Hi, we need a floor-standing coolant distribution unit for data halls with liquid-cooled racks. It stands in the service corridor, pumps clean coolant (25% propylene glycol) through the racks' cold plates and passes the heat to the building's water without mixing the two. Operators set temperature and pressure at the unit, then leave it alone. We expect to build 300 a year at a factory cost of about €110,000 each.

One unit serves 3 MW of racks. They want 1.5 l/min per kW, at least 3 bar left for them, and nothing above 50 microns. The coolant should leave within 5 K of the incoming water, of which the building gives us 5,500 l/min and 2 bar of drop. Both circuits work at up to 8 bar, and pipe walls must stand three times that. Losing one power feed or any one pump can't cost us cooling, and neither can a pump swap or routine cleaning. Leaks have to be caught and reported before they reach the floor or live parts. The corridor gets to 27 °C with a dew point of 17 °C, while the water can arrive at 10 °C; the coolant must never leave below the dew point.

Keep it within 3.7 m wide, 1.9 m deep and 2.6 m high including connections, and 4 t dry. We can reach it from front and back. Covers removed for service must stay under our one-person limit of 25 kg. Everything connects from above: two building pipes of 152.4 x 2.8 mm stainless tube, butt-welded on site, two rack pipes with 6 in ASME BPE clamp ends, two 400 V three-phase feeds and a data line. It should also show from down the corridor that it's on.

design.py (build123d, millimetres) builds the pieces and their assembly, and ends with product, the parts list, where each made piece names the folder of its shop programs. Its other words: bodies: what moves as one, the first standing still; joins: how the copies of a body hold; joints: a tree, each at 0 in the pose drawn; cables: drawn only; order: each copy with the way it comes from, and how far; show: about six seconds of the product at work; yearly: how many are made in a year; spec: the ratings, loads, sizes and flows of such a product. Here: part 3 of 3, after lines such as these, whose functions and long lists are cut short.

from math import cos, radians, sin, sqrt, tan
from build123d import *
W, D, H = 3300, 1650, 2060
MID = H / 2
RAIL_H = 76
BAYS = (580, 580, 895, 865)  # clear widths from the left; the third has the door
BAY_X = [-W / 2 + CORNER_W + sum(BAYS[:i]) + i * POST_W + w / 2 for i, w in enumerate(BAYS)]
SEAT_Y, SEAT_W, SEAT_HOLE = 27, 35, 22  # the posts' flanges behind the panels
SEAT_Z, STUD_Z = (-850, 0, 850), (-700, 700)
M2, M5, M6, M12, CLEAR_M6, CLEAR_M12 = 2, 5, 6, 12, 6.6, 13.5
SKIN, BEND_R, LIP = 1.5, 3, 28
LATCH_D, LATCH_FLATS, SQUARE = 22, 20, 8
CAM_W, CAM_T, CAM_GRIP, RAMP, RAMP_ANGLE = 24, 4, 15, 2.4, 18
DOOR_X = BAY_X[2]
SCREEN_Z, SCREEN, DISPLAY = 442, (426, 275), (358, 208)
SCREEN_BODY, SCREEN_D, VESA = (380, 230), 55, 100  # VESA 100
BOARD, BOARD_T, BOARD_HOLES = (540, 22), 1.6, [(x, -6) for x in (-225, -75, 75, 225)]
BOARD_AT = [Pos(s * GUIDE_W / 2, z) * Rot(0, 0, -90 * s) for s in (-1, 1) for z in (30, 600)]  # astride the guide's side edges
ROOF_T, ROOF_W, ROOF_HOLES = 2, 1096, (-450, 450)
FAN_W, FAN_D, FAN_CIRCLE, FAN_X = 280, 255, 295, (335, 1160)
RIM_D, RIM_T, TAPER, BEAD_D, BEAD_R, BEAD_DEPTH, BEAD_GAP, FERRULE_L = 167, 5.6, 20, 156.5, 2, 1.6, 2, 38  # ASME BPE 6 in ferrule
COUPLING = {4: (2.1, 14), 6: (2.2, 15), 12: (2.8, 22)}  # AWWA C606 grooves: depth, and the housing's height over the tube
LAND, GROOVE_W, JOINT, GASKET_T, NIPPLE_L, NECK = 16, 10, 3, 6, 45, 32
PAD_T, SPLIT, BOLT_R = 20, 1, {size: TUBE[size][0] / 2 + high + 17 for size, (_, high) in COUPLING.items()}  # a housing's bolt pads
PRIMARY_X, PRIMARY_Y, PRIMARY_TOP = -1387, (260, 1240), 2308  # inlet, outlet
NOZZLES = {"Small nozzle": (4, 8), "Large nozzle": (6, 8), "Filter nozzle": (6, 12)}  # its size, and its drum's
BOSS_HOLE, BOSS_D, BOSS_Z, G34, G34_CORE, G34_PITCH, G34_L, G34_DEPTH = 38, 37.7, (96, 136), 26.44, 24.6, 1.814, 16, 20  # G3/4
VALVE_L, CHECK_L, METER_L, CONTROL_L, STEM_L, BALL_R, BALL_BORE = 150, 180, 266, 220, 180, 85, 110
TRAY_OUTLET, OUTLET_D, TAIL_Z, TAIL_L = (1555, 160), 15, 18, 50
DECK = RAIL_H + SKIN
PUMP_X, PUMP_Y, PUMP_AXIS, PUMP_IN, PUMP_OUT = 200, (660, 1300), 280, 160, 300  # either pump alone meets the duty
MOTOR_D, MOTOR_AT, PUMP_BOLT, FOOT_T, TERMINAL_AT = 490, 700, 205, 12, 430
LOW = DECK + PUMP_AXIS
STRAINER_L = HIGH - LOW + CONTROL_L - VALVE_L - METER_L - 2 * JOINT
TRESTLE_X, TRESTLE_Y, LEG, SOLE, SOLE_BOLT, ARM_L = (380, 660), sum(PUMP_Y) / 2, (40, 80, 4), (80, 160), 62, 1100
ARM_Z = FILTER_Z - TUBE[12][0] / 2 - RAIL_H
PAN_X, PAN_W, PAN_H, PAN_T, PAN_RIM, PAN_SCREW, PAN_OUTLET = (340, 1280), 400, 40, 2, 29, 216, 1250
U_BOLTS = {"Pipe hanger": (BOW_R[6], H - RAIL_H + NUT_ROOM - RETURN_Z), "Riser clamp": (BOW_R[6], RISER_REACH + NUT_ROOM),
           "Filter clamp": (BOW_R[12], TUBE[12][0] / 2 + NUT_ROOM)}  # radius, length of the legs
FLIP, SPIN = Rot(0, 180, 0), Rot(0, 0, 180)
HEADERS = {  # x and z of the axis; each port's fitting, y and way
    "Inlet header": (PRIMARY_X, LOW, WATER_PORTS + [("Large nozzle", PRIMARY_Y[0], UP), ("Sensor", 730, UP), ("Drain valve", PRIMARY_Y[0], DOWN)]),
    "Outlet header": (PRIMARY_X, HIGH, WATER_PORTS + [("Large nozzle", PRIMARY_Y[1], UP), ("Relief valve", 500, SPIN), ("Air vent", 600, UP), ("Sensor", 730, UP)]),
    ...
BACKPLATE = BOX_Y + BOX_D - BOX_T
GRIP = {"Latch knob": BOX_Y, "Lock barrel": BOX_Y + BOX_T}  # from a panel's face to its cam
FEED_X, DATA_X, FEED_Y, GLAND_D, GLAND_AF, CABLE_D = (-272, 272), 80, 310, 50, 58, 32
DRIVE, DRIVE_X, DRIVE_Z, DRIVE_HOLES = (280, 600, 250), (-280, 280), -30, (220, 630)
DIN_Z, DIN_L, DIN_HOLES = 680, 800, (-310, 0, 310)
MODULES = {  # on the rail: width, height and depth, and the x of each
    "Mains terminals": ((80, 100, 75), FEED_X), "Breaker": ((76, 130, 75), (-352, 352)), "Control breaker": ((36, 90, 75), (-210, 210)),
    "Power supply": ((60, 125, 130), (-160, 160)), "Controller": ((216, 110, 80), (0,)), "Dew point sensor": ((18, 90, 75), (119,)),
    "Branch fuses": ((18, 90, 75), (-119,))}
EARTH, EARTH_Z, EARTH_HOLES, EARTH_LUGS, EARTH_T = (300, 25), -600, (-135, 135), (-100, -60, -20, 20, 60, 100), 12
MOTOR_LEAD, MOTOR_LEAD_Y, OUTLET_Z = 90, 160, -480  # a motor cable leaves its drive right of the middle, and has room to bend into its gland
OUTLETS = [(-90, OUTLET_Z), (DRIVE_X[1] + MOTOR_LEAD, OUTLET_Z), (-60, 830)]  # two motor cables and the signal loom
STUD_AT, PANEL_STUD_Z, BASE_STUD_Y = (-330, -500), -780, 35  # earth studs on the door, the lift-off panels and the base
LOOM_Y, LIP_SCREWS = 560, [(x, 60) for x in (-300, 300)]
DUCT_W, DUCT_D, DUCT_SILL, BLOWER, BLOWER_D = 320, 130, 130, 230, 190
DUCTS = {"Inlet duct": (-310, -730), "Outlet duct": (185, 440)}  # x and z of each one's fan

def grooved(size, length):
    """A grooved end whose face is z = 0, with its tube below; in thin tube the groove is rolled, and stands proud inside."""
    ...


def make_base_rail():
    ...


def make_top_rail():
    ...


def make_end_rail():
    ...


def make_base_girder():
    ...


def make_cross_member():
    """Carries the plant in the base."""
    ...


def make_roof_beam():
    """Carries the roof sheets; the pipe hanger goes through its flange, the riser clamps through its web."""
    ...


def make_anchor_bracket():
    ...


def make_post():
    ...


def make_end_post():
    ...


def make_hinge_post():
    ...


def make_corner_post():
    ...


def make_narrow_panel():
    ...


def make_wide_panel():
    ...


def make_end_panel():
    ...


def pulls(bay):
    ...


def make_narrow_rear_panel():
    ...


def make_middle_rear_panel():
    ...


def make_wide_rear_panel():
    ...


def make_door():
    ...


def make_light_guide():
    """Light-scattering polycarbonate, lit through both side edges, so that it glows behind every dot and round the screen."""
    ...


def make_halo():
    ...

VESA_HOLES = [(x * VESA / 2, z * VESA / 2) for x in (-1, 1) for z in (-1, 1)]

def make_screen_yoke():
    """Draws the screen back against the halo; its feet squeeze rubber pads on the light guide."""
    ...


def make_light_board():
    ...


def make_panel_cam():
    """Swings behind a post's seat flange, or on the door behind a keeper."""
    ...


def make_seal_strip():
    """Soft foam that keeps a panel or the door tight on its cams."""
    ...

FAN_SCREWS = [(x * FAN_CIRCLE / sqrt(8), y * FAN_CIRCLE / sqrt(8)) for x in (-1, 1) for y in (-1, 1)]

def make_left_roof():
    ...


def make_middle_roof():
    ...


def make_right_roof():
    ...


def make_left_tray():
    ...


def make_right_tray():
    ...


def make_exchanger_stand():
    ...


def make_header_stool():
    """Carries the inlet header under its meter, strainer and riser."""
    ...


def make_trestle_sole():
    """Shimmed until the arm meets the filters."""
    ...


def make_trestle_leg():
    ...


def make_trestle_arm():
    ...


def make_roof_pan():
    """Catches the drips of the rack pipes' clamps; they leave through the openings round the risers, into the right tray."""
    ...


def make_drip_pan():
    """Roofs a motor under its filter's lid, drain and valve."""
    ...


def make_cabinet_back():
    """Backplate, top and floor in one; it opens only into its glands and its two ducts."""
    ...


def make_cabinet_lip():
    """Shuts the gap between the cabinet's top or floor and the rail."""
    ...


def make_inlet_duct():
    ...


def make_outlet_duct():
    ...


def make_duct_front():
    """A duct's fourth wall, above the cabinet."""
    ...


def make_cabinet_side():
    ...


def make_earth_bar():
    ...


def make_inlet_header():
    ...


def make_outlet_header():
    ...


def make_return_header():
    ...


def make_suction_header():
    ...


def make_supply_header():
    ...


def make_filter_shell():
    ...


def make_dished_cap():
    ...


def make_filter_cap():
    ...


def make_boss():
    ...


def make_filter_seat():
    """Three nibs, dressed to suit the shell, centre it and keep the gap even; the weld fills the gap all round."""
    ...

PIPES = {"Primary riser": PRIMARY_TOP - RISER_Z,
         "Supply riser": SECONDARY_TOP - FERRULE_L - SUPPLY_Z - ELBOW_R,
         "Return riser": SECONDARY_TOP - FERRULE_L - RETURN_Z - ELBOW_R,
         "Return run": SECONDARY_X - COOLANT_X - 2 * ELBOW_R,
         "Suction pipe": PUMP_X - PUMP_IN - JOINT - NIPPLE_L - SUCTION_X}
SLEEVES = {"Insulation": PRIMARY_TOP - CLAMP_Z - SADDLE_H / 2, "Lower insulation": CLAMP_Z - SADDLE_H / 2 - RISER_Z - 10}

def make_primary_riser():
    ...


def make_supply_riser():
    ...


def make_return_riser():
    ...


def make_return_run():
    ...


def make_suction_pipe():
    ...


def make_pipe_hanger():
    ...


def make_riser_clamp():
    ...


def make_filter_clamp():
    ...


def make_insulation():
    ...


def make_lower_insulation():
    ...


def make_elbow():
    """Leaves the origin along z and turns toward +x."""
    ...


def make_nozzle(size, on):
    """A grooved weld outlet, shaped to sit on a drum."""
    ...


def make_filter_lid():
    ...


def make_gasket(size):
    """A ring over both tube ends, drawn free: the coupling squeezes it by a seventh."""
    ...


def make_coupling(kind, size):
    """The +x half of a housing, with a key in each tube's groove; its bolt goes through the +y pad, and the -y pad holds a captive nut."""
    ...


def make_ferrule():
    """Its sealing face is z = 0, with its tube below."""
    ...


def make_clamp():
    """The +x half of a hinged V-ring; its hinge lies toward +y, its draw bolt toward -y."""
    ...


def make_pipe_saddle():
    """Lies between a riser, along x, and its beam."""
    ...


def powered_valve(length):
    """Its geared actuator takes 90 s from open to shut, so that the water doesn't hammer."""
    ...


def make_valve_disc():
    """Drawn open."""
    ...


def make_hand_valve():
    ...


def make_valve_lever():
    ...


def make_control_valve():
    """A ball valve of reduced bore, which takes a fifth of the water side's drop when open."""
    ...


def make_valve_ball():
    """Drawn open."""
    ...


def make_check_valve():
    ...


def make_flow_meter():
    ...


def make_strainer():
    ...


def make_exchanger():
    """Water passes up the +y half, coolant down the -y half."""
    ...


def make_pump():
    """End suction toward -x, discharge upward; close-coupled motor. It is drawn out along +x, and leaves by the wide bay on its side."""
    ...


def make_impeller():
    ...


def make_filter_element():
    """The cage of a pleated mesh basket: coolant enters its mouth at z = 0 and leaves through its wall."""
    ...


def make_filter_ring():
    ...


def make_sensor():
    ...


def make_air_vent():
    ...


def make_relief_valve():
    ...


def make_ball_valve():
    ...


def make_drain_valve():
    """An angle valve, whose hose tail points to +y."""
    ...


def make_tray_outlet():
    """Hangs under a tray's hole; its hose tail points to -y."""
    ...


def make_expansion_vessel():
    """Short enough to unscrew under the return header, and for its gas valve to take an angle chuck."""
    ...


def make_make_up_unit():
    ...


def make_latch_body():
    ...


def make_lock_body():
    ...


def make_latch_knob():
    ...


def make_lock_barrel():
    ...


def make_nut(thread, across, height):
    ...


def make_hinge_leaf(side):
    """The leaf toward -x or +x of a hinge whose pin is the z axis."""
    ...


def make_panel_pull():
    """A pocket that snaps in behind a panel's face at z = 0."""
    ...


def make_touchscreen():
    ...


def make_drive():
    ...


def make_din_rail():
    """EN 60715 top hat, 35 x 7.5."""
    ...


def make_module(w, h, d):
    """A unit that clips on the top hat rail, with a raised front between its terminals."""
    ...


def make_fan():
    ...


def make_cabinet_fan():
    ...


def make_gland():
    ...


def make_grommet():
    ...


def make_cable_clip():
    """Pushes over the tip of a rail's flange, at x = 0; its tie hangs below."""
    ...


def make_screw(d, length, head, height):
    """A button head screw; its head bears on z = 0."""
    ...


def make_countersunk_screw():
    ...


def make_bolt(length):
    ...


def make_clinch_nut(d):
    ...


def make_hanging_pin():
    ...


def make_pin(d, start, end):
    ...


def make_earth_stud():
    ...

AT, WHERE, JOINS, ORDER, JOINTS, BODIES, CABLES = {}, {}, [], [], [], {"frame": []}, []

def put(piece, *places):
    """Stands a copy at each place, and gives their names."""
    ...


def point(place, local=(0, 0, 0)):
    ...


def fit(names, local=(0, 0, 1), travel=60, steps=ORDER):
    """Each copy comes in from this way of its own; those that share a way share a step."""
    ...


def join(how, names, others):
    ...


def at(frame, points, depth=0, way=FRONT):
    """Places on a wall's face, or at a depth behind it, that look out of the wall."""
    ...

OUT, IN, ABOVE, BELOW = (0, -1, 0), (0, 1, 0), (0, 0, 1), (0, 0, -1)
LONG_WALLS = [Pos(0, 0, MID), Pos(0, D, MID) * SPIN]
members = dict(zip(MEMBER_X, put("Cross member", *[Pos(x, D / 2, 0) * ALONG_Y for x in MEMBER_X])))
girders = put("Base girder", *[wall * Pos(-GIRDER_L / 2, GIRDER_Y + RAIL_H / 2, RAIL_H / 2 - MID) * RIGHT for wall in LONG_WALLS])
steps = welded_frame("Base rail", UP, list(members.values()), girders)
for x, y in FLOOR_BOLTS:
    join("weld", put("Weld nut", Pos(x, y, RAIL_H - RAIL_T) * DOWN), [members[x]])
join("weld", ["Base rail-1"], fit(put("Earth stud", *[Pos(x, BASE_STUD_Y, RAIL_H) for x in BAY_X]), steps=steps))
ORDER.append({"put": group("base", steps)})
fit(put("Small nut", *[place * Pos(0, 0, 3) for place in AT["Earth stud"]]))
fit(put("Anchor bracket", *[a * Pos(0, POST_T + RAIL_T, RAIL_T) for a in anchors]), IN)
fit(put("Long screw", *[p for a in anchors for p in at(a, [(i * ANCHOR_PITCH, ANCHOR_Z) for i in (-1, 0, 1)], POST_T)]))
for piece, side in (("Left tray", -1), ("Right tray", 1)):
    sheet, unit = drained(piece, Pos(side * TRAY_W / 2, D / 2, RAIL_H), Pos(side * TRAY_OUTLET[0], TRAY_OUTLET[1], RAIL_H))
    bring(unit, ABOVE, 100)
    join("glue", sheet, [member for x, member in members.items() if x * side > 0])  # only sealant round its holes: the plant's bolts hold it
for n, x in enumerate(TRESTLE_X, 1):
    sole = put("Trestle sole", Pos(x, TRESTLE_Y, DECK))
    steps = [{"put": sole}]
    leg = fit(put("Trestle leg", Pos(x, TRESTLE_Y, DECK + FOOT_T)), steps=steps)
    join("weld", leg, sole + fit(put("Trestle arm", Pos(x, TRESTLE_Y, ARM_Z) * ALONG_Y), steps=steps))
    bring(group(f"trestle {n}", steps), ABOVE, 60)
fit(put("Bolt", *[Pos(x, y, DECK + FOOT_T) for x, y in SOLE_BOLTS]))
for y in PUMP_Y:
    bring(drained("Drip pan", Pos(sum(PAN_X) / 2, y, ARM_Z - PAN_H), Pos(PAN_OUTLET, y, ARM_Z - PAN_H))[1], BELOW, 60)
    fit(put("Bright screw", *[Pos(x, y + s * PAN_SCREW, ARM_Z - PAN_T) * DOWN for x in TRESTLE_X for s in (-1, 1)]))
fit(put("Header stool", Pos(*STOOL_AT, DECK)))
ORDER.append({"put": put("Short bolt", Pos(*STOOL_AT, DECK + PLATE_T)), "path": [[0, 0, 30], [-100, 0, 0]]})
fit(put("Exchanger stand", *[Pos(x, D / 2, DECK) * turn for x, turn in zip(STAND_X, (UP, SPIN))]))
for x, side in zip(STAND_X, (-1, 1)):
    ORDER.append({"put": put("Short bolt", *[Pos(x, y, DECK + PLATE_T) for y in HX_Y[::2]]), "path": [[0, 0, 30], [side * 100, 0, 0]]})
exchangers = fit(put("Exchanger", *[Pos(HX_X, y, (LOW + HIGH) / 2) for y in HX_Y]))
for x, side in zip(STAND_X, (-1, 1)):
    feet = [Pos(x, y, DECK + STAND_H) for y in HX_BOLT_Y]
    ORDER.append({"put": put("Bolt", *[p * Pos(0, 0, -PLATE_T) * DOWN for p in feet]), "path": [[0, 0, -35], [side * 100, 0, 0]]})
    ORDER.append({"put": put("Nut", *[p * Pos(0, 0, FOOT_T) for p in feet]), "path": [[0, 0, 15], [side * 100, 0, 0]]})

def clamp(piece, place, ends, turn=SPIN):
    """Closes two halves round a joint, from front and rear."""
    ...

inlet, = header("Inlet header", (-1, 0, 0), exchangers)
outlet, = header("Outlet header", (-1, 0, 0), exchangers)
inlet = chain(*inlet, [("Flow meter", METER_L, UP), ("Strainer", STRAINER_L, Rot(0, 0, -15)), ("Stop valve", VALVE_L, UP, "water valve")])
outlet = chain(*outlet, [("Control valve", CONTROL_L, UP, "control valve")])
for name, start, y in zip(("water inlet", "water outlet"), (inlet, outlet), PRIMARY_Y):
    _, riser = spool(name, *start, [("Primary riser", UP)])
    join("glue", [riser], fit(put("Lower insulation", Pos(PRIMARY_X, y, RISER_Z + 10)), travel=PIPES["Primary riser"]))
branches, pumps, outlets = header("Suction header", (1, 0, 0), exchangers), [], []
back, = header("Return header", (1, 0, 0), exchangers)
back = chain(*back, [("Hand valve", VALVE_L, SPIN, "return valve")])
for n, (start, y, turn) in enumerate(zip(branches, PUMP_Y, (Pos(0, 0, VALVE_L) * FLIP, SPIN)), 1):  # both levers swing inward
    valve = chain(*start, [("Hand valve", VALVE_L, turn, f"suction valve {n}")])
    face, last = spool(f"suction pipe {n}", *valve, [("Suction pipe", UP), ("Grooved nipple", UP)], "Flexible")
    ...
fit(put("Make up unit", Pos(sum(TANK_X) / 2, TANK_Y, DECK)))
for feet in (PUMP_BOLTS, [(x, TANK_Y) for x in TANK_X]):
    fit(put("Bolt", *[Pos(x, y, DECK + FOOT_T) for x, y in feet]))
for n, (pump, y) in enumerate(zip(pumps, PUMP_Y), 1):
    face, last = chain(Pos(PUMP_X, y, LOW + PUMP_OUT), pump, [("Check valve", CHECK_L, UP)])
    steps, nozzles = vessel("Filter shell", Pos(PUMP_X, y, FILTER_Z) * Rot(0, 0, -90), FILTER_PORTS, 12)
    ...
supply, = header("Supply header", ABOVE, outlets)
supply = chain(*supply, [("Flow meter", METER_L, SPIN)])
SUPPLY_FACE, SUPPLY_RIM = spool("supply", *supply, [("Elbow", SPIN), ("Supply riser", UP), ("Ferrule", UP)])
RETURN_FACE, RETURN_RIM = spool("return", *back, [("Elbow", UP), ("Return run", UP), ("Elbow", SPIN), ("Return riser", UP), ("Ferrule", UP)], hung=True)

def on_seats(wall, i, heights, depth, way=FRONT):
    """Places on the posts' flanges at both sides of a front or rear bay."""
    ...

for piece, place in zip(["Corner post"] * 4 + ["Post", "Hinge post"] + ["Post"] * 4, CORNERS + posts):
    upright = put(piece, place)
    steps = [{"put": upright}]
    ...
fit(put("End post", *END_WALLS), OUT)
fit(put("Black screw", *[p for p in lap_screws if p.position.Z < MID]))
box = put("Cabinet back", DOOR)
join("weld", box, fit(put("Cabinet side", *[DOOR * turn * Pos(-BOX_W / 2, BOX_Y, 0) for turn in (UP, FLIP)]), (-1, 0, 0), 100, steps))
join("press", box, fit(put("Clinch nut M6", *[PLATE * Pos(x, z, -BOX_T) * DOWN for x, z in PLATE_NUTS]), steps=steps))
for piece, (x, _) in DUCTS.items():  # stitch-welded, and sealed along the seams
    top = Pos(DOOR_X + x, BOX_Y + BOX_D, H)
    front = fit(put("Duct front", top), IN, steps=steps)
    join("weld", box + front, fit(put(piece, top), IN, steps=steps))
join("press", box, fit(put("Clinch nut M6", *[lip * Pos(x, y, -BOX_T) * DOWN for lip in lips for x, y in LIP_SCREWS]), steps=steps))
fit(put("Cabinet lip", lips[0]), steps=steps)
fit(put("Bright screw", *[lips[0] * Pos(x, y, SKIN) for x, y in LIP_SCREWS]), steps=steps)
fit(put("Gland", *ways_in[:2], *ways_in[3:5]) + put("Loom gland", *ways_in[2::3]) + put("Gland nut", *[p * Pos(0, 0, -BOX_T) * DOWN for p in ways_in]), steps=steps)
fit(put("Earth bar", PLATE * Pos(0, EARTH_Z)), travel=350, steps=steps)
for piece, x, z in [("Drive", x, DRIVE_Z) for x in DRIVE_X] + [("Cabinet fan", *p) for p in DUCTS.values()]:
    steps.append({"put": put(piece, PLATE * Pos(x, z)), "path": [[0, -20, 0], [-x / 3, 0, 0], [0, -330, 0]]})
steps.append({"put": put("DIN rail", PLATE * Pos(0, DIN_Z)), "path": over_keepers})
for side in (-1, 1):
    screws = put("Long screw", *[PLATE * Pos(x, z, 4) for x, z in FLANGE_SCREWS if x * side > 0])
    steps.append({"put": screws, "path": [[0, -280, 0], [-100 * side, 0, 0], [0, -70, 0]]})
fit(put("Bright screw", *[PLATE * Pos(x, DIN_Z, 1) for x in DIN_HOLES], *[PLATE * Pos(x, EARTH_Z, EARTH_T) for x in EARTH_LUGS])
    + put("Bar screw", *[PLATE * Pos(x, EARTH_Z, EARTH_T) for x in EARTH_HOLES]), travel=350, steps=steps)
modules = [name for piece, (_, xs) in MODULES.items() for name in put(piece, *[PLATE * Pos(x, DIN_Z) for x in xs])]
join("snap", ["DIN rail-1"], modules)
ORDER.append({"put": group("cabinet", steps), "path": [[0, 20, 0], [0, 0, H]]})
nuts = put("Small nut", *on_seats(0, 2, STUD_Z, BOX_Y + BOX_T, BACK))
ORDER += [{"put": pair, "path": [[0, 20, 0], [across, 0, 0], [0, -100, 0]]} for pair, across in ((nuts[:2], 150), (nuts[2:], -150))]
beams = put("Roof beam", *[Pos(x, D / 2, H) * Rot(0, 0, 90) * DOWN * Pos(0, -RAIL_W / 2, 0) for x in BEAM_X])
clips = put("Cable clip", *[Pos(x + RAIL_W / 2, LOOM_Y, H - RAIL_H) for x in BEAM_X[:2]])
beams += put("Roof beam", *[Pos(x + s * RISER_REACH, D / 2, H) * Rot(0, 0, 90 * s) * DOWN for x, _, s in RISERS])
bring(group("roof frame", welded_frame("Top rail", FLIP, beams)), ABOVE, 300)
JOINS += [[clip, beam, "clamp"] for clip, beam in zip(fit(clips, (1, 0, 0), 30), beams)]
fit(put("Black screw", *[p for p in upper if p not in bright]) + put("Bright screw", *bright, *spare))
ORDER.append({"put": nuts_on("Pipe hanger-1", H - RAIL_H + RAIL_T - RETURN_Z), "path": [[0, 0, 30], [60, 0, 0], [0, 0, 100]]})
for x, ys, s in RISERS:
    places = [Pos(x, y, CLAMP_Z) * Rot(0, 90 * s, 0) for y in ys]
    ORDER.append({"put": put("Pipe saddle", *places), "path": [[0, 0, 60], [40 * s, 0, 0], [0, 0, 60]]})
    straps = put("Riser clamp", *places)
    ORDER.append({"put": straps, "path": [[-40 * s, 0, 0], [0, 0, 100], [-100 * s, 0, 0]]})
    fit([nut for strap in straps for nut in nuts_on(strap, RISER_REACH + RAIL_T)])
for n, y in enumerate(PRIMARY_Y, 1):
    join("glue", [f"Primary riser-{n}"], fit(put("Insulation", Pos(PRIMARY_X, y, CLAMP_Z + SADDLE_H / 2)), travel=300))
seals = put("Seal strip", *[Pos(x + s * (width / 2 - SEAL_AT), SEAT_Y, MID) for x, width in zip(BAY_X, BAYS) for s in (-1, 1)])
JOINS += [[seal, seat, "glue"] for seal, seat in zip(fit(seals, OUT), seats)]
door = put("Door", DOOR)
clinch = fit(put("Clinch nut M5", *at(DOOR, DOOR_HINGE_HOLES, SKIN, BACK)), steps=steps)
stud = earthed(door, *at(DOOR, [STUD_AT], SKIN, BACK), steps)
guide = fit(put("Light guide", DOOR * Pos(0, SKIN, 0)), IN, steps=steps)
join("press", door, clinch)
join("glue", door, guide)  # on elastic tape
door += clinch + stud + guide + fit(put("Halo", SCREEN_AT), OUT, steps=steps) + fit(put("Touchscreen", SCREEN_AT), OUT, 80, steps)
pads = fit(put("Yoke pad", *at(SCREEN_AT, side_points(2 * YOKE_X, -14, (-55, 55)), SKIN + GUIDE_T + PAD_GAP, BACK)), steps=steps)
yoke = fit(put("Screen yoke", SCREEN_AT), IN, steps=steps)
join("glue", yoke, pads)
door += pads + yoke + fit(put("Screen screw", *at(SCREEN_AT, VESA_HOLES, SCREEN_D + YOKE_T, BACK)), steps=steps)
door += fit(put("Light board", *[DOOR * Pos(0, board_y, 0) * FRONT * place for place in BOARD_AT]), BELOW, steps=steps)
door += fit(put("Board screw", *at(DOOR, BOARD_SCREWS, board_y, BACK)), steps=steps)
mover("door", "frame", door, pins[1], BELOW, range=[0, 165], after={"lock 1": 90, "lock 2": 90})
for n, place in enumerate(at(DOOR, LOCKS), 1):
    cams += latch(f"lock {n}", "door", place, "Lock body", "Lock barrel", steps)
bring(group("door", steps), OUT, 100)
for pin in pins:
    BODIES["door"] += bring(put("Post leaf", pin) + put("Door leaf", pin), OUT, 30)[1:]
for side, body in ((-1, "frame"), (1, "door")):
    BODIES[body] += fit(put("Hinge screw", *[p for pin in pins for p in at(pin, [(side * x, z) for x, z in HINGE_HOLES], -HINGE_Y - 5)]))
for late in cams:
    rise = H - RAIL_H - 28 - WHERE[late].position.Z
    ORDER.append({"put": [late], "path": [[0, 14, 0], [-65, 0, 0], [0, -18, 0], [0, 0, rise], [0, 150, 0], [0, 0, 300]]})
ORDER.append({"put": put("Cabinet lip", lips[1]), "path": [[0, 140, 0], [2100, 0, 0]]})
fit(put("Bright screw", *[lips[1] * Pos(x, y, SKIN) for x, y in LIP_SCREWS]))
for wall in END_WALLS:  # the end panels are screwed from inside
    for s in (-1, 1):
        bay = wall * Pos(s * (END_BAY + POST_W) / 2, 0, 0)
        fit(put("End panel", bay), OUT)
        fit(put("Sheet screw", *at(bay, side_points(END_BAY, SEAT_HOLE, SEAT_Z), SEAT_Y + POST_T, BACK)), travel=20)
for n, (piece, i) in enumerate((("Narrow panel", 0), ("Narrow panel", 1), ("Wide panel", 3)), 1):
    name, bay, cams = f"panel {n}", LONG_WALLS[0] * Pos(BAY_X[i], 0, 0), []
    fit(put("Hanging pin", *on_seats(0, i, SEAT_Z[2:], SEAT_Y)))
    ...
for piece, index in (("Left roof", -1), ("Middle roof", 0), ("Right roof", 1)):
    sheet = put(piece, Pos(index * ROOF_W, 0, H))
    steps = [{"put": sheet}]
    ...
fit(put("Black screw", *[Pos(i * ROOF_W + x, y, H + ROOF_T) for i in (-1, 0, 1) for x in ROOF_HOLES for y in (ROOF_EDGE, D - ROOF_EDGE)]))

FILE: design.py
# The supply's clamp only hangs on the rim until the site's pipe is in it
fit(clamp("Clamp half 6 in", SUPPLY_FACE * Pos(0, 0, BEAD_GAP / 2), [SUPPLY_RIM], FLIP), (1, 0, 0), 100)

for i, piece in enumerate(("Narrow rear panel", "Narrow rear panel", "Middle rear panel", "Wide rear panel")):
    bay = Pos(BAY_X[i], 0, 0) * LONG_WALLS[1]
    fit(put("Hanging pin", *on_seats(1, i, SEAT_Z[1:2], SEAT_Y)))
    join("snap", fit(put(piece, bay), OUT), fit(put("Panel pull", *at(bay, pulls(BAYS[i])))))
    fit(put("Black screw", *on_seats(1, i, SEAT_Z[::2], SEAT_Y - SKIN)))


def cable(d, finish, *points, riding=0, on="door"):
    """A cable through these points; the last few may ride on the door or a panel."""
    points = [Vector(p) for p in points]
    ways = [(b - a).normalized() for a, b in zip(points[:1] + points, points[1:] + points[-1:])]
    bodies = ["frame"] * (len(points) - riding) + [on] * riding
    CABLES.append({"d": d, "finish": finish, "through": [[body, list(p), list(u)] for body, p, u in zip(bodies, points, ways)]})


def stiff(d, finish, *corners):
    """A heavy cable or hose, bent at 4 diameters round these corners."""
    corners = [Vector(p) for p in corners]
    ways = [(b - a).normalized() for a, b in zip(corners, corners[1:])]
    marks = [(corners[0], ways[0])]
    for p, u, v in zip(corners[1:], ways, ways[1:]):
        half = radians(u.get_angle(v) / 2)
        lead, cut = 4 * d * tan(half), 4 * d * (1 / cos(half) - 1)
        marks += [(p - u * lead, u), (p + (v - u).normalized() * cut, (u + v).normalized()), (p + v * lead, v)]
    CABLES.append({"d": d, "finish": finish, "through": [["frame", list(p), list(u)] for p, u in marks + [(corners[-1], ways[-1])]]})


def inside(x, z, y=FEED_Y):
    """A point in the cabinet, from the door's middle."""
    return (DOOR_X + x, y, MID + z)


def terminal(piece, side, up, across=0):
    """A rail unit's upper or lower terminal, and a point clear of it."""
    (_, height, _), xs = MODULES[piece]
    x = xs[-(side > 0)] + side * across
    return inside(x, DIN_Z + up * height / 2), inside(x, DIN_Z + up * 110)


def link(d, finish, start, end):
    cable(d, finish, *start, *end[::-1])


# Each feed: gland, terminals, breaker, drive and motor
POWER, SIGNAL, EARTH_WIRE = "black rubber", "grey rubber", "#7fae2e plastic"
drive_top, drive_foot = DRIVE_Z + DRIVE[1] / 2, DRIVE_Z - DRIVE[1] / 2
lugs = [(inside(x, EARTH_Z, BACKPLATE - EARTH_T - 2), inside(x, EARTH_Z, FEED_Y - 10)) for x in EARTH_LUGS]
entry_x, entry_z, alley_y = PUMP_X + TERMINAL_AT - 60, LOW + 262, TRESTLE_Y + 80  # on the terminal boxes; behind the trestle
motor_runs = [[inside(DRIVE_X[0] + MOTOR_LEAD, OUTLET_Z + 70, MOTOR_LEAD_Y), inside(*OUTLETS[0], 250), inside(*OUTLETS[0], 420),
               (45, alley_y, entry_z), (entry_x, alley_y, entry_z)],
              [inside(*OUTLETS[1], MOTOR_LEAD_Y), inside(*OUTLETS[1], 425), (entry_x, 510, entry_z)]]
for side, feed, drive_x, run, y in zip((-1, 1), FEED_X, DRIVE_X, motor_runs, PUMP_Y[::-1]):
    cable(CABLE_D, POWER, (DOOR_X + feed, FEED_Y, H + 12), *terminal("Mains terminals", side, 1)[::-1])
    link(24, POWER, terminal("Mains terminals", side, 1, 22), terminal("Breaker", side, 1, 10))
    cable(24, POWER, *terminal("Breaker", side, -1), inside(1.25 * drive_x, drive_top))
    stiff(CABLE_D, POWER, inside(drive_x + MOTOR_LEAD, drive_foot, MOTOR_LEAD_Y), *run, (entry_x, y - 100, entry_z))
    link(8, POWER, terminal("Breaker", side, -1, -28), terminal("Control breaker", side, -1))
    link(8, POWER, terminal("Control breaker", side, 1), terminal("Power supply", side, 1))
    link(6, SIGNAL, terminal("Power supply", side, -1), terminal("Branch fuses", side, -1, 4))
    cable(6, SIGNAL, *terminal("Controller", side, -1, 30), inside(side * 40, drive_top + 70, 240), inside(0.75 * drive_x, drive_top + 50, 220), inside(0.75 * drive_x, drive_top, 220))
    cable(12, EARTH_WIRE, *terminal("Mains terminals", side, -1), inside(side * 230, DIN_Z - 130, 250), inside(side * 110, drive_top + 60, 250),
          inside(side * 50, drive_foot, 240), *lugs[1 if side < 0 else 4][::-1])
    cable(12, EARTH_WIRE, inside(0.65 * drive_x, drive_foot), inside(0.65 * drive_x, drive_foot - 80), *lugs[0 if side < 0 else 5][::-1])
FUSED = terminal("Branch fuses", 1, 1)  # every 24 V lead starts behind a fuse
link(6, SIGNAL, FUSED, terminal("Controller", -1, 1, 80))
for x, z in DUCTS.values():
    rim = x - x / abs(x) * (BLOWER_D / 2 + 5)
    cable(5, SIGNAL, *FUSED, inside(-119, DIN_Z + 90, 200), inside(-60, DIN_Z - 130, 220), inside(0, z + 60), inside(0.6 * rim, z), inside(rim, z))
cable(8, SIGNAL, (DOOR_X + DATA_X, FEED_Y, H + 12), *terminal("Controller", 1, 1, DATA_X)[::-1])
link(4, SIGNAL, terminal("Dew point sensor", 1, 1), terminal("Controller", 1, 1, 50))

# Earth for frame, panels and door; the door's leads run along its hinge line, where they twist instead of stretching
cable(9, EARTH_WIRE, *lugs[3], inside(10, -700, 120), inside(0, -850, 18), inside(0, -930, 18), (DOOR_X, BASE_STUD_Y, RAIL_H + 14))
for n, x in enumerate(BAY_X[:2] + BAY_X[3:], 1):
    z = MID + PANEL_STUD_Z
    cable(6, EARTH_WIRE, (x, BASE_STUD_Y, RAIL_H + 14), (x + 20, 45, 130), (x + 110, 70, z), (x + 70, 70, z + 110), (x, 45, z + 30), (x, 14, z), riding=2, on=f"panel {n}")
cable(6, EARTH_WIRE, *lugs[2], inside(-300, -570, 150), inside(-400, -470, 70), inside(-390, -100, 22), inside(-355, -60, 22),
      inside(-325, -130, 22), inside(STUD_AT[0], STUD_AT[1] + 40, 22), inside(*STUD_AT, 14), riding=5)
to_door = [inside(-300, 510, 150), inside(-400, 460, 70), inside(-390, 80, 22), inside(-345, 30, 22), inside(-295, 110, 25)]
cable(8, SIGNAL, *terminal("Controller", 1, -1), *to_door, inside(-260, SCREEN_Z + 70, 55), inside(-150, SCREEN_Z + 90, 80), inside(-120, SCREEN_Z + 90, SCREEN_D), riding=6)
for place in BOARD_AT:
    plug_at = [inside(*tuple((place * Pos(x - BOARD[0] / 2, across)).position)[:2], y) for x, across, y in ((-20, -60, 16), (-20, 0, 12), (-10, 6, 5), (1, 6, 5))]
    cable(4, SIGNAL, *FUSED, inside(-119, DIN_Z + 90, 200), *to_door, inside(-270, plug_at[0][2] - MID - 80, 20), *plug_at, riding=8)

# The loom to sensors, meters, actuators, make-up pump, fans and leak ropes
loom_x, loom_z = DOOR_X + OUTLETS[2][0], MID + OUTLETS[2][1]
outlet = [inside(OUTLETS[2][0], OUTLETS[2][1] - 20, 275)] + [inside(*OUTLETS[2], BACKPLATE + y) for y in (-50, -30, 10, 30)]
loom, over = [terminal("Controller", 1, 1)[0], *outlet], [(loom_x, LOOM_Y - 40, loom_z + 20)]
tied = [over + [point(clip, (side * x - 6, 0, -15)) for x in (-60, -10, 10, 40)] for side, clip in zip((-1, 1), AT["Cable clip"])]
sensors = [point(place, (0, 0, 95)) for place in AT["Sensor"]]
devices = sensors[1:] + [point(AT["Flow meter"][1], (210, 0, METER_L / 2)), point(AT["Make up unit"][0], (0, 55, 650))]
devices += [point(AT[piece][0], (STEM_L + 80, 0, length / 2 + 90)) for piece, length in (("Stop valve", VALVE_L), ("Control valve", CONTROL_L))]
for x, y, z in devices:
    cable(5, SIGNAL, *loom, *(tied[x > 0] if abs(x) > ROOF_W / 2 else over), (x, y, loom_z + 20), (x, y, (z + loom_z) / 2), (x, y, z))
for x, y, z in (sensors[0], point(AT["Flow meter"][0], (170, 0, METER_L / 2 + 55))):
    cable(5, SIGNAL, *loom, *tied[0], (-1150, LOOM_Y, loom_z), (-1215, 440, 1600), (-1215, 440, 800), (x, y, z + 120), (x, y, z))
switch = [point(AT["Strainer"][0], (0, -y, STRAINER_L / 2)) for y in (180, 140)]
cable(5, SIGNAL, *loom, *tied[0], (-1000, 300, loom_z), (-1200, 90, 1650), (-1400, 80, 1250), *switch)
for x in FAN_X:
    cable(5, SIGNAL, *FUSED, *outlet, *over, (x, 620, loom_z + 40), (x, (D - FAN_W) / 2, H - 60))
ROPE = "#e07820 plastic"
rope_runs = [[(-330, 400), (-400, 450), (-420, 600), (-420, 1400), (-490, 1470), (-1455, 1470), (-1525, 1400), (-1525, 1200), (-1525, 112)],
             [(400, 385), (1200, 385), (1300, 500), (1300, 1400), (1370, 1470), (1455, 1470), (1525, 1400), (1525, 1200), (1525, 112)]]  # each lies between the plant and its tray's outlet
for side, run in zip((-1, 1), rope_runs):
    cable(5, ROPE, *loom, (loom_x + 30, 400, loom_z - 100), (loom_x + 30, 395, 190), (loom_x + side * 130, 395, 110), (side * 250, 395, DECK + 14),
          *[(x, y, DECK + 3) for x, y in run])
for y in PUMP_Y:
    floor = ARM_Z - PAN_H + PAN_T + 3
    cable(5, ROPE, *loom, *tied[1], (PAN_OUTLET, y + 180, loom_z + 20), (PAN_OUTLET, y + 180, 1400), (PAN_OUTLET, y + 180, floor + 60),
          *[(PAN_OUTLET - back, y + across, floor + up) for back, across, up in ((5, 165, 20), (20, 140, 5), (35, 110, 1), (60, 60, 0), (200, 0, 0), (400, 0, 0))])

# Hoses: from the make-up pump to the fill valve, from each pan to the tray, and from each relief valve to a tray's outlet, which goes to the site's drain
fill, tank = AT["Fill valve"][0], AT["Make up unit"][0]
cable(19, POWER, point(tank, (80, 55, 610)), point(tank, (170, 70, 630)), point(fill, (-30, -40, 210)), point(fill, (0, 0, 140)), point(fill, (0, 0, 75)))
for place in AT["Tray outlet"][2:]:
    stiff(25, POWER, *[point(place, p) for p in ((0, -TAIL_L, -TAIL_Z), (0, -200, -TAIL_Z), (0, -200, DECK + 20 - place.position.Z))])
for side, relief, run in zip((-1, 1), AT["Relief valve"], ([], [(920, 300, 1700)])):  # these fall all the way, so that nothing stands on a valve's seat
    x, y, bend = side * TRAY_OUTLET[0], TRAY_OUTLET[1], point(relief, (150, 0, 42))
    stiff(25, POWER, point(relief, (45, 0, 42)), bend, *run, (x, y, bend[2] - 90), (x, y, DECK + 20))


def copies(piece, shape):
    return [place * shape for place in AT[piece]]


if __name__ == "__main__":
    assembly = Compound(children=[
        *copies("Base rail", make_base_rail()),  # Base rail
        *copies("Top rail", make_top_rail()),  # Top rail
        *copies("End rail", make_end_rail()),  # End rail
        *copies("Cross member", make_cross_member()),  # Cross member
        *copies("Base girder", make_base_girder()),  # Base girder

        *copies("Roof beam", make_roof_beam()),  # Roof beam
        *copies("Anchor bracket", make_anchor_bracket()),  # Anchor bracket
        *copies("Corner post", make_corner_post()),  # Corner post
        *copies("Post", make_post()),  # Post
        *copies("Hinge post", make_hinge_post()),  # Hinge post
        *copies("End post", make_end_post()),  # End post
        *copies("Narrow panel", make_narrow_panel()),  # Narrow panel
        *copies("Wide panel", make_wide_panel()),  # Wide panel
        *copies("End panel", make_end_panel()),  # End panel
        *copies("Narrow rear panel", make_narrow_rear_panel()),  # Narrow rear panel
        *copies("Middle rear panel", make_middle_rear_panel()),  # Middle rear panel
        *copies("Wide rear panel", make_wide_rear_panel()),  # Wide rear panel
        *copies("Door", make_door()),  # Door
        *copies("Light guide", make_light_guide()),  # Light guide
        *copies("Halo", make_halo()),  # Halo
        *copies("Screen yoke", make_screen_yoke()),  # Screen yoke
        *copies("Light board", make_light_board()),  # Light board
        *copies("Panel cam", make_panel_cam()),  # Panel cam
        *copies("Seal strip", make_seal_strip()),  # Seal strip
        *copies("Left roof", make_left_roof()),  # Left roof
        *copies("Middle roof", make_middle_roof()),  # Middle roof
        *copies("Right roof", make_right_roof()),  # Right roof
        *copies("Left tray", make_left_tray()),  # Left tray
        *copies("Right tray", make_right_tray()),  # Right tray
        *copies("Exchanger stand", make_exchanger_stand()),  # Exchanger stand
        *copies("Header stool", make_header_stool()),  # Header stool
        *copies("Trestle sole", make_trestle_sole()),  # Trestle sole
        *copies("Trestle leg", make_trestle_leg()),  # Trestle leg
        *copies("Trestle arm", make_trestle_arm()),  # Trestle arm
        *copies("Drip pan", make_drip_pan()),  # Drip pan
        *copies("Roof pan", make_roof_pan()),  # Roof pan
        *copies("Cabinet back", make_cabinet_back()),  # Cabinet back
        *copies("Cabinet side", make_cabinet_side()),  # Cabinet side
        *copies("Cabinet lip", make_cabinet_lip()),  # Cabinet lip
        *copies("Inlet duct", make_inlet_duct()),  # Inlet duct
        *copies("Outlet duct", make_outlet_duct()),  # Outlet duct
        *copies("Duct front", make_duct_front()),  # Duct front
        *copies("Earth bar", make_earth_bar()),  # Earth bar
        *copies("Inlet header", make_inlet_header()),  # Inlet header
        *copies("Outlet header", make_outlet_header()),  # Outlet header
        *copies("Return header", make_return_header()),  # Return header
        *copies("Suction header", make_suction_header()),  # Suction header
        *copies("Supply header", make_supply_header()),  # Supply header
        *copies("Filter shell", make_filter_shell()),  # Filter shell
        *copies("Dished cap", make_dished_cap()),  # Dished cap
        *copies("Filter cap", make_filter_cap()),  # Filter cap
        *copies("Boss", make_boss()),  # Boss
        *copies("Filter seat", make_filter_seat()),  # Filter seat
        *copies("Primary riser", make_primary_riser()),  # Primary riser
        *copies("Supply riser", make_supply_riser()),  # Supply riser
        *copies("Return riser", make_return_riser()),  # Return riser
        *copies("Return run", make_return_run()),  # Return run
        *copies("Suction pipe", make_suction_pipe()),  # Suction pipe
        *copies("Insulation", make_insulation()),  # Insulation
        *copies("Lower insulation", make_lower_insulation()),  # Lower insulation
        *copies("Elbow", make_elbow()),  # Elbow
        *copies("Small nozzle", make_nozzle(*NOZZLES["Small nozzle"])),  # Small nozzle
        *copies("Large nozzle", make_nozzle(*NOZZLES["Large nozzle"])),  # Large nozzle
        *copies("Filter nozzle", make_nozzle(*NOZZLES["Filter nozzle"])),  # Filter nozzle
        *copies("Grooved nipple", grooved(6, NIPPLE_L)),  # Grooved nipple
        *copies("Filter nipple", grooved(12, NIPPLE_L)),  # Filter nipple
        *copies("Filter lid", make_filter_lid()),  # Filter lid
        *copies("Ferrule", make_ferrule()),  # Ferrule
        *copies("Gasket 4 in", make_gasket(4)),  # Gasket 4 in
        *copies("Gasket 6 in", make_gasket(6)),  # Gasket 6 in
        *copies("Gasket 12 in", make_gasket(12)),  # Gasket 12 in
        *copies("Flexible half 4 in", make_coupling("Flexible", 4)),  # Flexible half 4 in
        *copies("Flexible half 6 in", make_coupling("Flexible", 6)),  # Flexible half 6 in
        *copies("Rigid half 6 in", make_coupling("Rigid", 6)),  # Rigid half 6 in
        *copies("Rigid half 12 in", make_coupling("Rigid", 12)),  # Rigid half 12 in
        *copies("Clamp half 6 in", make_clamp()),  # Clamp half 6 in
        *copies("Pipe saddle", make_pipe_saddle()),  # Pipe saddle
        *copies("Hand valve", make_hand_valve()),  # Hand valve
        *copies("Valve lever", make_valve_lever()),  # Valve lever
        *copies("Control valve", make_control_valve()),  # Control valve
        *copies("Valve ball", make_valve_ball()),  # Valve ball
        *copies("Stop valve", powered_valve(VALVE_L)),  # Stop valve
        *copies("Valve disc", make_valve_disc()),  # Valve disc
        *copies("Check valve", make_check_valve()),  # Check valve
        *copies("Flow meter", make_flow_meter()),  # Flow meter
        *copies("Strainer", make_strainer()),  # Strainer
        *copies("Exchanger", make_exchanger()),  # Exchanger
        *copies("Pump", make_pump()),  # Pump
        *copies("Impeller", make_impeller()),  # Impeller
        *copies("Filter element", make_filter_element()),  # Filter element
        *copies("Filter ring", make_filter_ring()),  # Filter ring
        *copies("Sensor", make_sensor()),  # Sensor
        *copies("Air vent", make_air_vent()),  # Air vent
        *copies("Relief valve", make_relief_valve()),  # Relief valve
        *copies("Drain valve", make_drain_valve()),  # Drain valve
        *copies("Tray outlet", make_tray_outlet()),  # Tray outlet
        *copies("Fill valve", make_ball_valve()),  # Fill valve
        *copies("Expansion vessel", make_expansion_vessel()),  # Expansion vessel
        *copies("Make up unit", make_make_up_unit()),  # Make up unit
        *copies("Pipe hanger", make_pipe_hanger()),  # Pipe hanger
        *copies("Riser clamp", make_riser_clamp()),  # Riser clamp
        *copies("Filter clamp", make_filter_clamp()),  # Filter clamp
        *copies("Latch body", make_latch_body()),  # Latch body
        *copies("Latch knob", make_latch_knob()),  # Latch knob
        *copies("Lock body", make_lock_body()),  # Lock body
        *copies("Lock barrel", make_lock_barrel()),  # Lock barrel
        *copies("Latch nut", make_nut(LATCH_D, 27, 5)),  # Latch nut
        *copies("Post leaf", make_hinge_leaf(-1)),  # Post leaf
        *copies("Door leaf", make_hinge_leaf(1)),  # Door leaf
        *copies("Panel pull", make_panel_pull()),  # Panel pull
        *copies("Touchscreen", make_touchscreen()),  # Touchscreen
        *copies("Drive", make_drive()),  # Drive
        *copies("DIN rail", make_din_rail()),  # DIN rail
        *copies("Mains terminals", make_module(*MODULES["Mains terminals"][0])),  # Mains terminals
        *copies("Breaker", make_module(*MODULES["Breaker"][0])),  # Breaker
        *copies("Control breaker", make_module(*MODULES["Control breaker"][0])),  # Control breaker
        *copies("Power supply", make_module(*MODULES["Power supply"][0])),  # Power supply
        *copies("Controller", make_module(*MODULES["Controller"][0])),  # Controller
        *copies("Dew point sensor", make_module(*MODULES["Dew point sensor"][0])),  # Dew point sensor
        *copies("Branch fuses", make_module(*MODULES["Branch fuses"][0])),  # Branch fuses
        *copies("Roof fan", make_fan()),  # Roof fan
        *copies("Cabinet fan", make_cabinet_fan()),  # Cabinet fan
        *copies("Gland", make_gland()),  # Gland
        *copies("Loom gland", make_gland()),  # Loom gland
        *copies("Gland nut", make_nut(GLAND_D, GLAND_AF, 6)),  # Gland nut
        *copies("Grommet", make_grommet()),  # Grommet
        *copies("Cable clip", make_cable_clip()),  # Cable clip
        *copies("Yoke pad", make_pin(10, -3, 0)),  # Yoke pad
        *copies("Hanging pin", make_hanging_pin()),  # Hanging pin
        *copies("Black screw", make_screw(6, 10, 10.5, 3.3)),  # Black screw
        *copies("Bright screw", make_screw(6, 10, 10.5, 3.3)),  # Bright screw
        *copies("Long screw", make_screw(6, 12, 10.5, 3.3)),  # Long screw
        *copies("Bar screw", make_screw(6, 20, 10.5, 3.3)),  # Bar screw
        *copies("Screen screw", make_screw(4, 10, 7.6, 2.2)),  # Screen screw
        *copies("Board screw", make_screw(2, 6, 3.8, 2)),  # Board screw
        *copies("Sheet screw", make_screw(4.8, 13, 9.1, 4)),  # Sheet screw
        *copies("Hinge screw", make_countersunk_screw()),  # Hinge screw
        *copies("Bolt", make_bolt(30)),  # Bolt
        *copies("Coupling bolt", make_bolt(40)),  # Coupling bolt
        *copies("Short bolt", make_bolt(25)),  # Short bolt
        *copies("Nut", make_nut(12, 18, 10.8)),  # Nut
        *copies("Lock nut", make_nut(12, 18, 14.4)),  # Lock nut
        *copies("Small nut", make_nut(M6, 10, 7)),  # Small nut
        *copies("Weld nut", make_nut(12, 19, 10)),  # Weld nut
        *copies("Lifting nut", make_nut(16, 24, 13)),  # Lifting nut
        *copies("Clinch nut M5", make_clinch_nut(M5)),  # Clinch nut M5
        *copies("Clinch nut M6", make_clinch_nut(M6)),  # Clinch nut M6
        *copies("Cabinet stud", make_pin(M6, 0, 16)),  # Cabinet stud
        *copies("Earth stud", make_earth_stud()),  # Earth stud
    ])


def made(material, finish, *pieces):
    return {p: {"folder": p.lower().replace(" ", "_"), "material": material, "finish": finish} for p in pieces}


def bought(name, finish, material, grams, *pieces, **more):
    return {p: {"bought": name, "finish": finish, "material": material, "grams": grams, **more} for p in pieces}


def thread(d, pitch, start, end, male=True):
    return [{"male": male, "d": d, "pitch": pitch, "from": [0, 0, start], "to": [0, 0, end]}]


def cam_thread(spindle):
    return thread(M6, 1, 0.3 - CAM_T - GRIP[spindle], 10 - GRIP[spindle], False)


BLACK, BRIGHT, STAINLESS, EPDM = "#232325 paint", "stainless steel", "stainless steel 316", "rubber EPDM"
G34_STEM = thread(G34, G34_PITCH, 0, -G34_L)
STOP_VALVE = "butterfly valve 6 in, EPDM seat, Cv 1700, with geared actuator 24 V 20 W, 90 s, and hand override"
CONTROL_VALVE = "characterised ball valve 6 in, equal percentage, PTFE seats, Cv 650, with geared actuator 24 V 20 W, 90 s"
PUMP = "centrifugal pump 5250 l/min 6 bar with motor 400 V 75 kW, IP55"
product = {
    "name": "Coolant distribution unit",
    "yearly": 300,
    "pieces": {
        **made("mild steel S235", BLACK, "Base rail", "Top rail", "End rail", "Base girder", "Cross member", "Roof beam", "Anchor bracket", "Corner post",
               "Post", "Hinge post", "End post", "Exchanger stand", "Header stool", "Trestle sole", "Trestle leg", "Trestle arm", "Screen yoke"),
        **made("steel DC01", BLACK, "Narrow panel", "Wide panel", "End panel", "Narrow rear panel", "Middle rear panel", "Wide rear panel",
               "Door", "Left roof", "Middle roof", "Right roof"),
        **made("mild steel S235", "light grey paint", "Cabinet back", "Cabinet side"),
        **made("steel DC01", "light grey paint", "Cabinet lip", "Duct front", *DUCTS),
        **made("stainless steel 304", BRIGHT, "Left tray", "Right tray", "Drip pan", "Roof pan", "Panel cam", *U_BOLTS),
        **made(STAINLESS, BRIGHT, *HEADERS, *PIPES, "Filter shell", "Filter seat", "Filter cap", "Dished cap", "Boss"),
        **made("PC V0", "#1e8cff plastic", "Light guide", "Halo"),
        **made("foam", "#3a3a3c rubber", "Seal strip", *SLEEVES),
        **made("copper", "tin", "Earth bar"),
        **made("FR4", "white plastic", "Light board"),
        **bought("3-A sanitary weld elbow 6 in, 90 degrees, radius 228.6, without tangents", BRIGHT, STAINLESS, 3700, "Elbow"),
        **bought("ASME BPE weld ferrule 6 in", BRIGHT, STAINLESS, 600, "Ferrule"),
        **bought("bolted high-pressure sanitary clamp 6 in, hinged, 25 bar", BRIGHT, "stainless steel 304", 700, "Clamp half 6 in"),
        **bought("grooved weld nipple 6 in", BRIGHT, STAINLESS, 500, "Grooved nipple"),
        **bought("grooved weld nipple 12 in", BRIGHT, STAINLESS, 1900, "Filter nipple"),
        **bought("grooved end cap 12 in with handle, 25 bar", BRIGHT, STAINLESS, 12500, "Filter lid"),
        **{p: v for name, (n, on) in NOZZLES.items() for p, v in bought(f"grooved weld outlet {n} in on {on} in", BRIGHT, STAINLESS, 80 * n, name).items()},
        **{p: v for n in COUPLING for p, v in bought(f"grooved coupling gasket {n} in, EPDM", "black rubber", EPDM, 15 * n, f"Gasket {n} in").items()},
        **{p: v for kind, n in (("Flexible", 4), ("Flexible", 6), ("Rigid", 6), ("Rigid", 12))
           for p, v in bought(f"{kind.lower()} grooved coupling {n} in, 25 bar", "#d96a1e paint", "ductile iron", {4: 720, 6: 1500, 12: 4000}[n], f"{kind} half {n} in",
                              threads=[{"male": False, "d": M12, "pitch": 1.75, "from": [SPLIT / 2, -BOLT_R[n], 0], "to": [PAD_T, -BOLT_R[n], 0]}]).items()},
        **bought("U-bolt saddle for 6 in tube", "black plastic", "PA6-GF30", 100, "Pipe saddle"),
        **bought("butterfly valve 6 in, EPDM seat, notched lever, Cv 1700", BRIGHT, STAINLESS, 6000, "Hand valve"),
        **bought("butterfly valve 6 in, EPDM seat, notched lever, Cv 1700", BRIGHT, STAINLESS, 2400, "Valve lever"),
        **bought(STOP_VALVE, "#d96a1e paint", STAINLESS, 12000, "Stop valve"),
        **bought(STOP_VALVE, BRIGHT, STAINLESS, 1500, "Valve disc"),
        **bought(CONTROL_VALVE, "#d96a1e paint", STAINLESS, 26000, "Control valve"),
        **bought(CONTROL_VALVE, BRIGHT, STAINLESS, 7000, "Valve ball"),
        **bought("spring check valve 6 in, Cv 900", BRIGHT, STAINLESS, 9000, "Check valve"),
        **bought("multi-electrode magnetic flow meter 6 in, needs no straight run, 24 V 5 W", "#2a5caa paint", STAINLESS, 22000, "Flow meter"),
        **bought("Y strainer 6 in, 500 micron, Cv 700, with blow-down valve and pressure-drop switch", BRIGHT, STAINLESS, 30000, "Strainer"),
        **bought("brazed plate heat exchanger, 210 plates, 1170 kW, 4 in grooved ports, 25 bar", BRIGHT, STAINLESS, 220000, "Exchanger"),
        **bought(PUMP, "#2f4f6f paint", STAINLESS, 530000, "Pump"),
        **bought(PUMP, BRIGHT, STAINLESS, 10500, "Impeller"),
        **bought("pleated mesh filter basket 50 micron, 2.5 m2, 220 x 630, with skids", BRIGHT, STAINLESS, 7000, "Filter element"),
        **bought("pressure and temperature sensor G3/4 with EPDM seal ring, 24 V 0.5 W", BRIGHT, STAINLESS, 250, "Sensor", threads=G34_STEM),
        **bought("automatic air vent G3/4 with EPDM seal ring", BRIGHT, STAINLESS, 400, "Air vent", threads=G34_STEM),
        **bought("relief valve G3/4 with EPDM seal ring, set to 10 bar", BRIGHT, STAINLESS, 600, "Relief valve", threads=G34_STEM),
        **bought("ball valve G3/4 with EPDM seal ring and hose tail", BRIGHT, STAINLESS, 350, "Fill valve", threads=G34_STEM),
        **bought("angle ball valve G3/4 with EPDM seal ring and hose tail", BRIGHT, STAINLESS, 380, "Drain valve", threads=G34_STEM),
        **bought("weld-on drain elbow with hose tail 19", BRIGHT, "stainless steel 304", 120, "Tray outlet"),
        **bought("expansion vessel 18 l, 250 x 400, 16 bar, EPDM bladder, lock-shield valve G3/4 with EPDM seal ring", "#b02820 paint", STAINLESS, 4500, "Expansion vessel", threads=G34_STEM),
        **bought("make-up tank 25 l with level switch, check valve and pump 24 V 60 W", "white plastic", "HDPE", 7000, "Make up unit"),
        **bought("quarter-turn wing latch 22 mm, with stops and spring washer", "chrome", "zinc", 30, "Latch body", threads=thread(LATCH_D, 1.5, 0, -16)),
        **bought("quarter-turn wing latch 22 mm, with stops and spring washer", "chrome", "zinc", 40, "Latch knob", threads=cam_thread("Latch knob")),
        **bought("quarter-turn key lock 22 mm with pull, stops and spring washer", "#303034 paint", "zinc", 110, "Lock body", threads=thread(LATCH_D, 1.5, 0, -16)),
        **bought("quarter-turn key lock 22 mm with pull, stops and spring washer", "chrome", "zinc", 40, "Lock barrel", threads=cam_thread("Lock barrel")),
        **bought("thin nut M22 x 1.5", "zinc steel", "mild steel S235", 10, "Latch nut", threads=thread(LATCH_D, 1.5, 0, 5, False)),
        **bought("screw-on hinge 50 x 50", "#303034 paint", "zinc", 45, "Post leaf", "Door leaf"),
        **bought("snap-in pocket pull 100 x 40", "black plastic", "ABS V0", 20, "Panel pull"),
        **bought("touchscreen 15.6 in, 24 V 25 W", "#0c1020 plastic", "PC-ABS V0", 3500, "Touchscreen",
                 threads=[{"male": False, "d": 4, "pitch": 0.7, "from": [x, SCREEN_D, z], "to": [x, SCREEN_D - 10, z]} for x, z in VESA_HOLES]),
        **bought("variable-speed drive 400 V 75 kW, IP20", "#4a4d52 plastic", "PC-ABS V0", 39000, "Drive"),
        **bought("DIN rail 35 x 7.5 x 800", "zinc steel", "galvanised steel DX51D", 260, "DIN rail"),
        **bought("mains terminal block 4 x 70 mm2, 400 V 192 A, earth pole bonded to the rail", "#8a8d92 plastic", "PA6 V0", 600, "Mains terminals"),
        **bought("circuit breaker and isolator switch, 3 poles, 400 V 160 A", "white plastic", "PA6 V0", 1100, "Breaker"),
        **bought("miniature circuit breaker, 2 poles, 400 V 6 A", "white plastic", "PA6 V0", 220, "Control breaker"),
        **bought("electronic fuse block 24 V, 4 channels of 2 to 10 A", "#8a8d92 plastic", "PA6 V0", 110, "Branch fuses"),
        **bought("dew point sensor 24 V 1 W", "white plastic", "PC-ABS V0", 80, "Dew point sensor"),
        **bought("power supply 400 V to 24 V 480 W, fused, with redundancy diode", "#8a8d92 paint", "aluminium 5052-H32", 1000, "Power supply"),
        **bought("programmable controller 24 V 15 W", "#3d8f4e plastic", "PC-ABS V0", 700, "Controller"),
        **bought("fan 280 x 80 24 V 105 W 1130 CFM 250 Pa, with two guards and backflow flap", BLACK, "aluminium A380", 2400, "Roof fan",
                 threads=[{"male": False, "d": M6, "pitch": 1, "from": [x, y, 0], "to": [x, y, -14]} for x, y in FAN_SCREWS]),
        **bought("filter fan 200 x 70 24 V 48 W 550 CFM 250 Pa, with guard", BLACK, "PBT-GF30 V0", 1100, "Cabinet fan"),
        **bought("cable gland M50", "black plastic", "PA6 V0", 60, "Gland", threads=thread(GLAND_D, 1.5, 0, -12)),
        **bought("cable gland M50 with multi-hole insert", "black plastic", "PA6 V0", 60, "Loom gland", threads=thread(GLAND_D, 1.5, 0, -12)),
        **bought("edge clip for 6 mm with cable tie", "black plastic", "PA6 V0", 3, "Cable clip"),
        **bought("locating pin 10 x 18 with M6 x 8 stud and locking patch", BRIGHT, "stainless steel 303", 12, "Hanging pin", threads=thread(M6, 1, 0, -8)),
        **bought("lock nut M50 x 1.5", "black plastic", "PA6 V0", 8, "Gland nut", threads=thread(GLAND_D, 1.5, 0, 6, False)),
        **bought("membrane grommet 50", "black rubber", EPDM, 8, "Grommet"),
        **bought("DIN 929 weld nut M12", BLACK, "mild steel S235", 14, "Weld nut", threads=thread(12, 1.75, 0, 10, False)),
        **bought("DIN 929 weld nut M16", BLACK, "mild steel S235", 29, "Lifting nut", threads=thread(16, 2, 0, 13, False)),
        **bought("weld stud M6 x 16 with earthing flange", "copper", "mild steel S235", 4, "Earth stud", threads=thread(M6, 1, 3, 16)),
        "Black screw": {"bought": "ISO7380 M6x10 serrated", "finish": "blackened steel"},
        "Hinge screw": {"bought": "ISO10642 M5x10 with locking patch", "finish": "blackened steel"},
        "Bright screw": {"bought": "ISO7380 M6x10 serrated", "finish": BRIGHT},
        "Filter ring": {"bought": "ORING 173x4 EPDM", "material": EPDM},

        **{p: {"bought": name} for p, name in {
            "Long screw": "ISO7380 M6x12 with locking patch", "Bar screw": "ISO7380 M6x20 serrated", "Screen screw": "ISO7380 M4x10",
            "Board screw": "ISO4762 M2x6", "Sheet screw": "TAPPING 4.8x13 serrated", "Yoke pad": "FOOT 10x3",
            "Bolt": "ISO4017 M12x30 with sealing and locking patch", "Short bolt": "ISO4017 M12x25 with sealing and locking patch",
            "Coupling bolt": "ISO4017 M12x40", "Nut": "ISO4032 M12", "Lock nut": "ISO7040 M12", "Small nut": "ISO7040 M6",
            "Clinch nut M5": "CLINCH M5", "Clinch nut M6": "CLINCH M6", "Cabinet stud": "STUD M6x16"}.items()},
    },
    "bodies": BODIES,
    "joins": JOINS,
    "joints": JOINTS,
    "order": ORDER,
    "cables": CABLES,
    "show": [
        {"light": True, "seconds": 0.5},
        {"move": {"lock 1": 90, "lock 2": 90, **{f"latch 3{k}": 90 for k in "abcdef"}}, "seconds": 0.7},
        {"move": {"door": 100, "panel 3": 300}, "seconds": 1.5},
        {"move": {"pump 1": 1080, "control valve": 45}, "seconds": 1.3, "steady": True},
        {"move": {"suction valve 1": 90, "discharge valve 1": 90, "pump 2": 1080}, "seconds": 1},
        {"move": {"door": 0, "panel 3": 0}, "seconds": 1.2},
    ],
    "spec": {
        "size": [W, D, PRIMARY_TOP], "grams": 3500000, "volts": 400, "watts": 75000,
        "mates": [[SUPPLY_RIM, "ASME BPE 6 in clamp ferrule"], [RETURN_RIM, "ASME BPE 6 in clamp ferrule"], ["Primary riser-1", "ASME BPE 6 in weld end"]],
        "air": {"in": IN, "watts": 7000, "rise": 15},  # the loss of drives and motors; it leaves by the roof
        "loop": {"of": "PG25", "lpm": 5250, "bar": 8, "outside_bar": 3.5},
        "flows": [
            {"of": "PG25", "bar": 8, "lpm": 5250, "in": point(RETURN_FACE, (0, 0, -20)), "out": point(SUPPLY_FACE, (0, 0, -20)),
             "open": {"discharge valve 1": 0, "discharge valve 2": 0}, "shut": {"discharge valve 1": 90, "discharge valve 2": 90}},
            {"of": "water", "bar": 8, "lpm": 4900, "in": [PRIMARY_X, PRIMARY_Y[0], PRIMARY_TOP - 20], "out": [PRIMARY_X, PRIMARY_Y[1], PRIMARY_TOP - 20],
             "open": {"control valve": 0}, "shut": {"control valve": 90}}],
    },
}
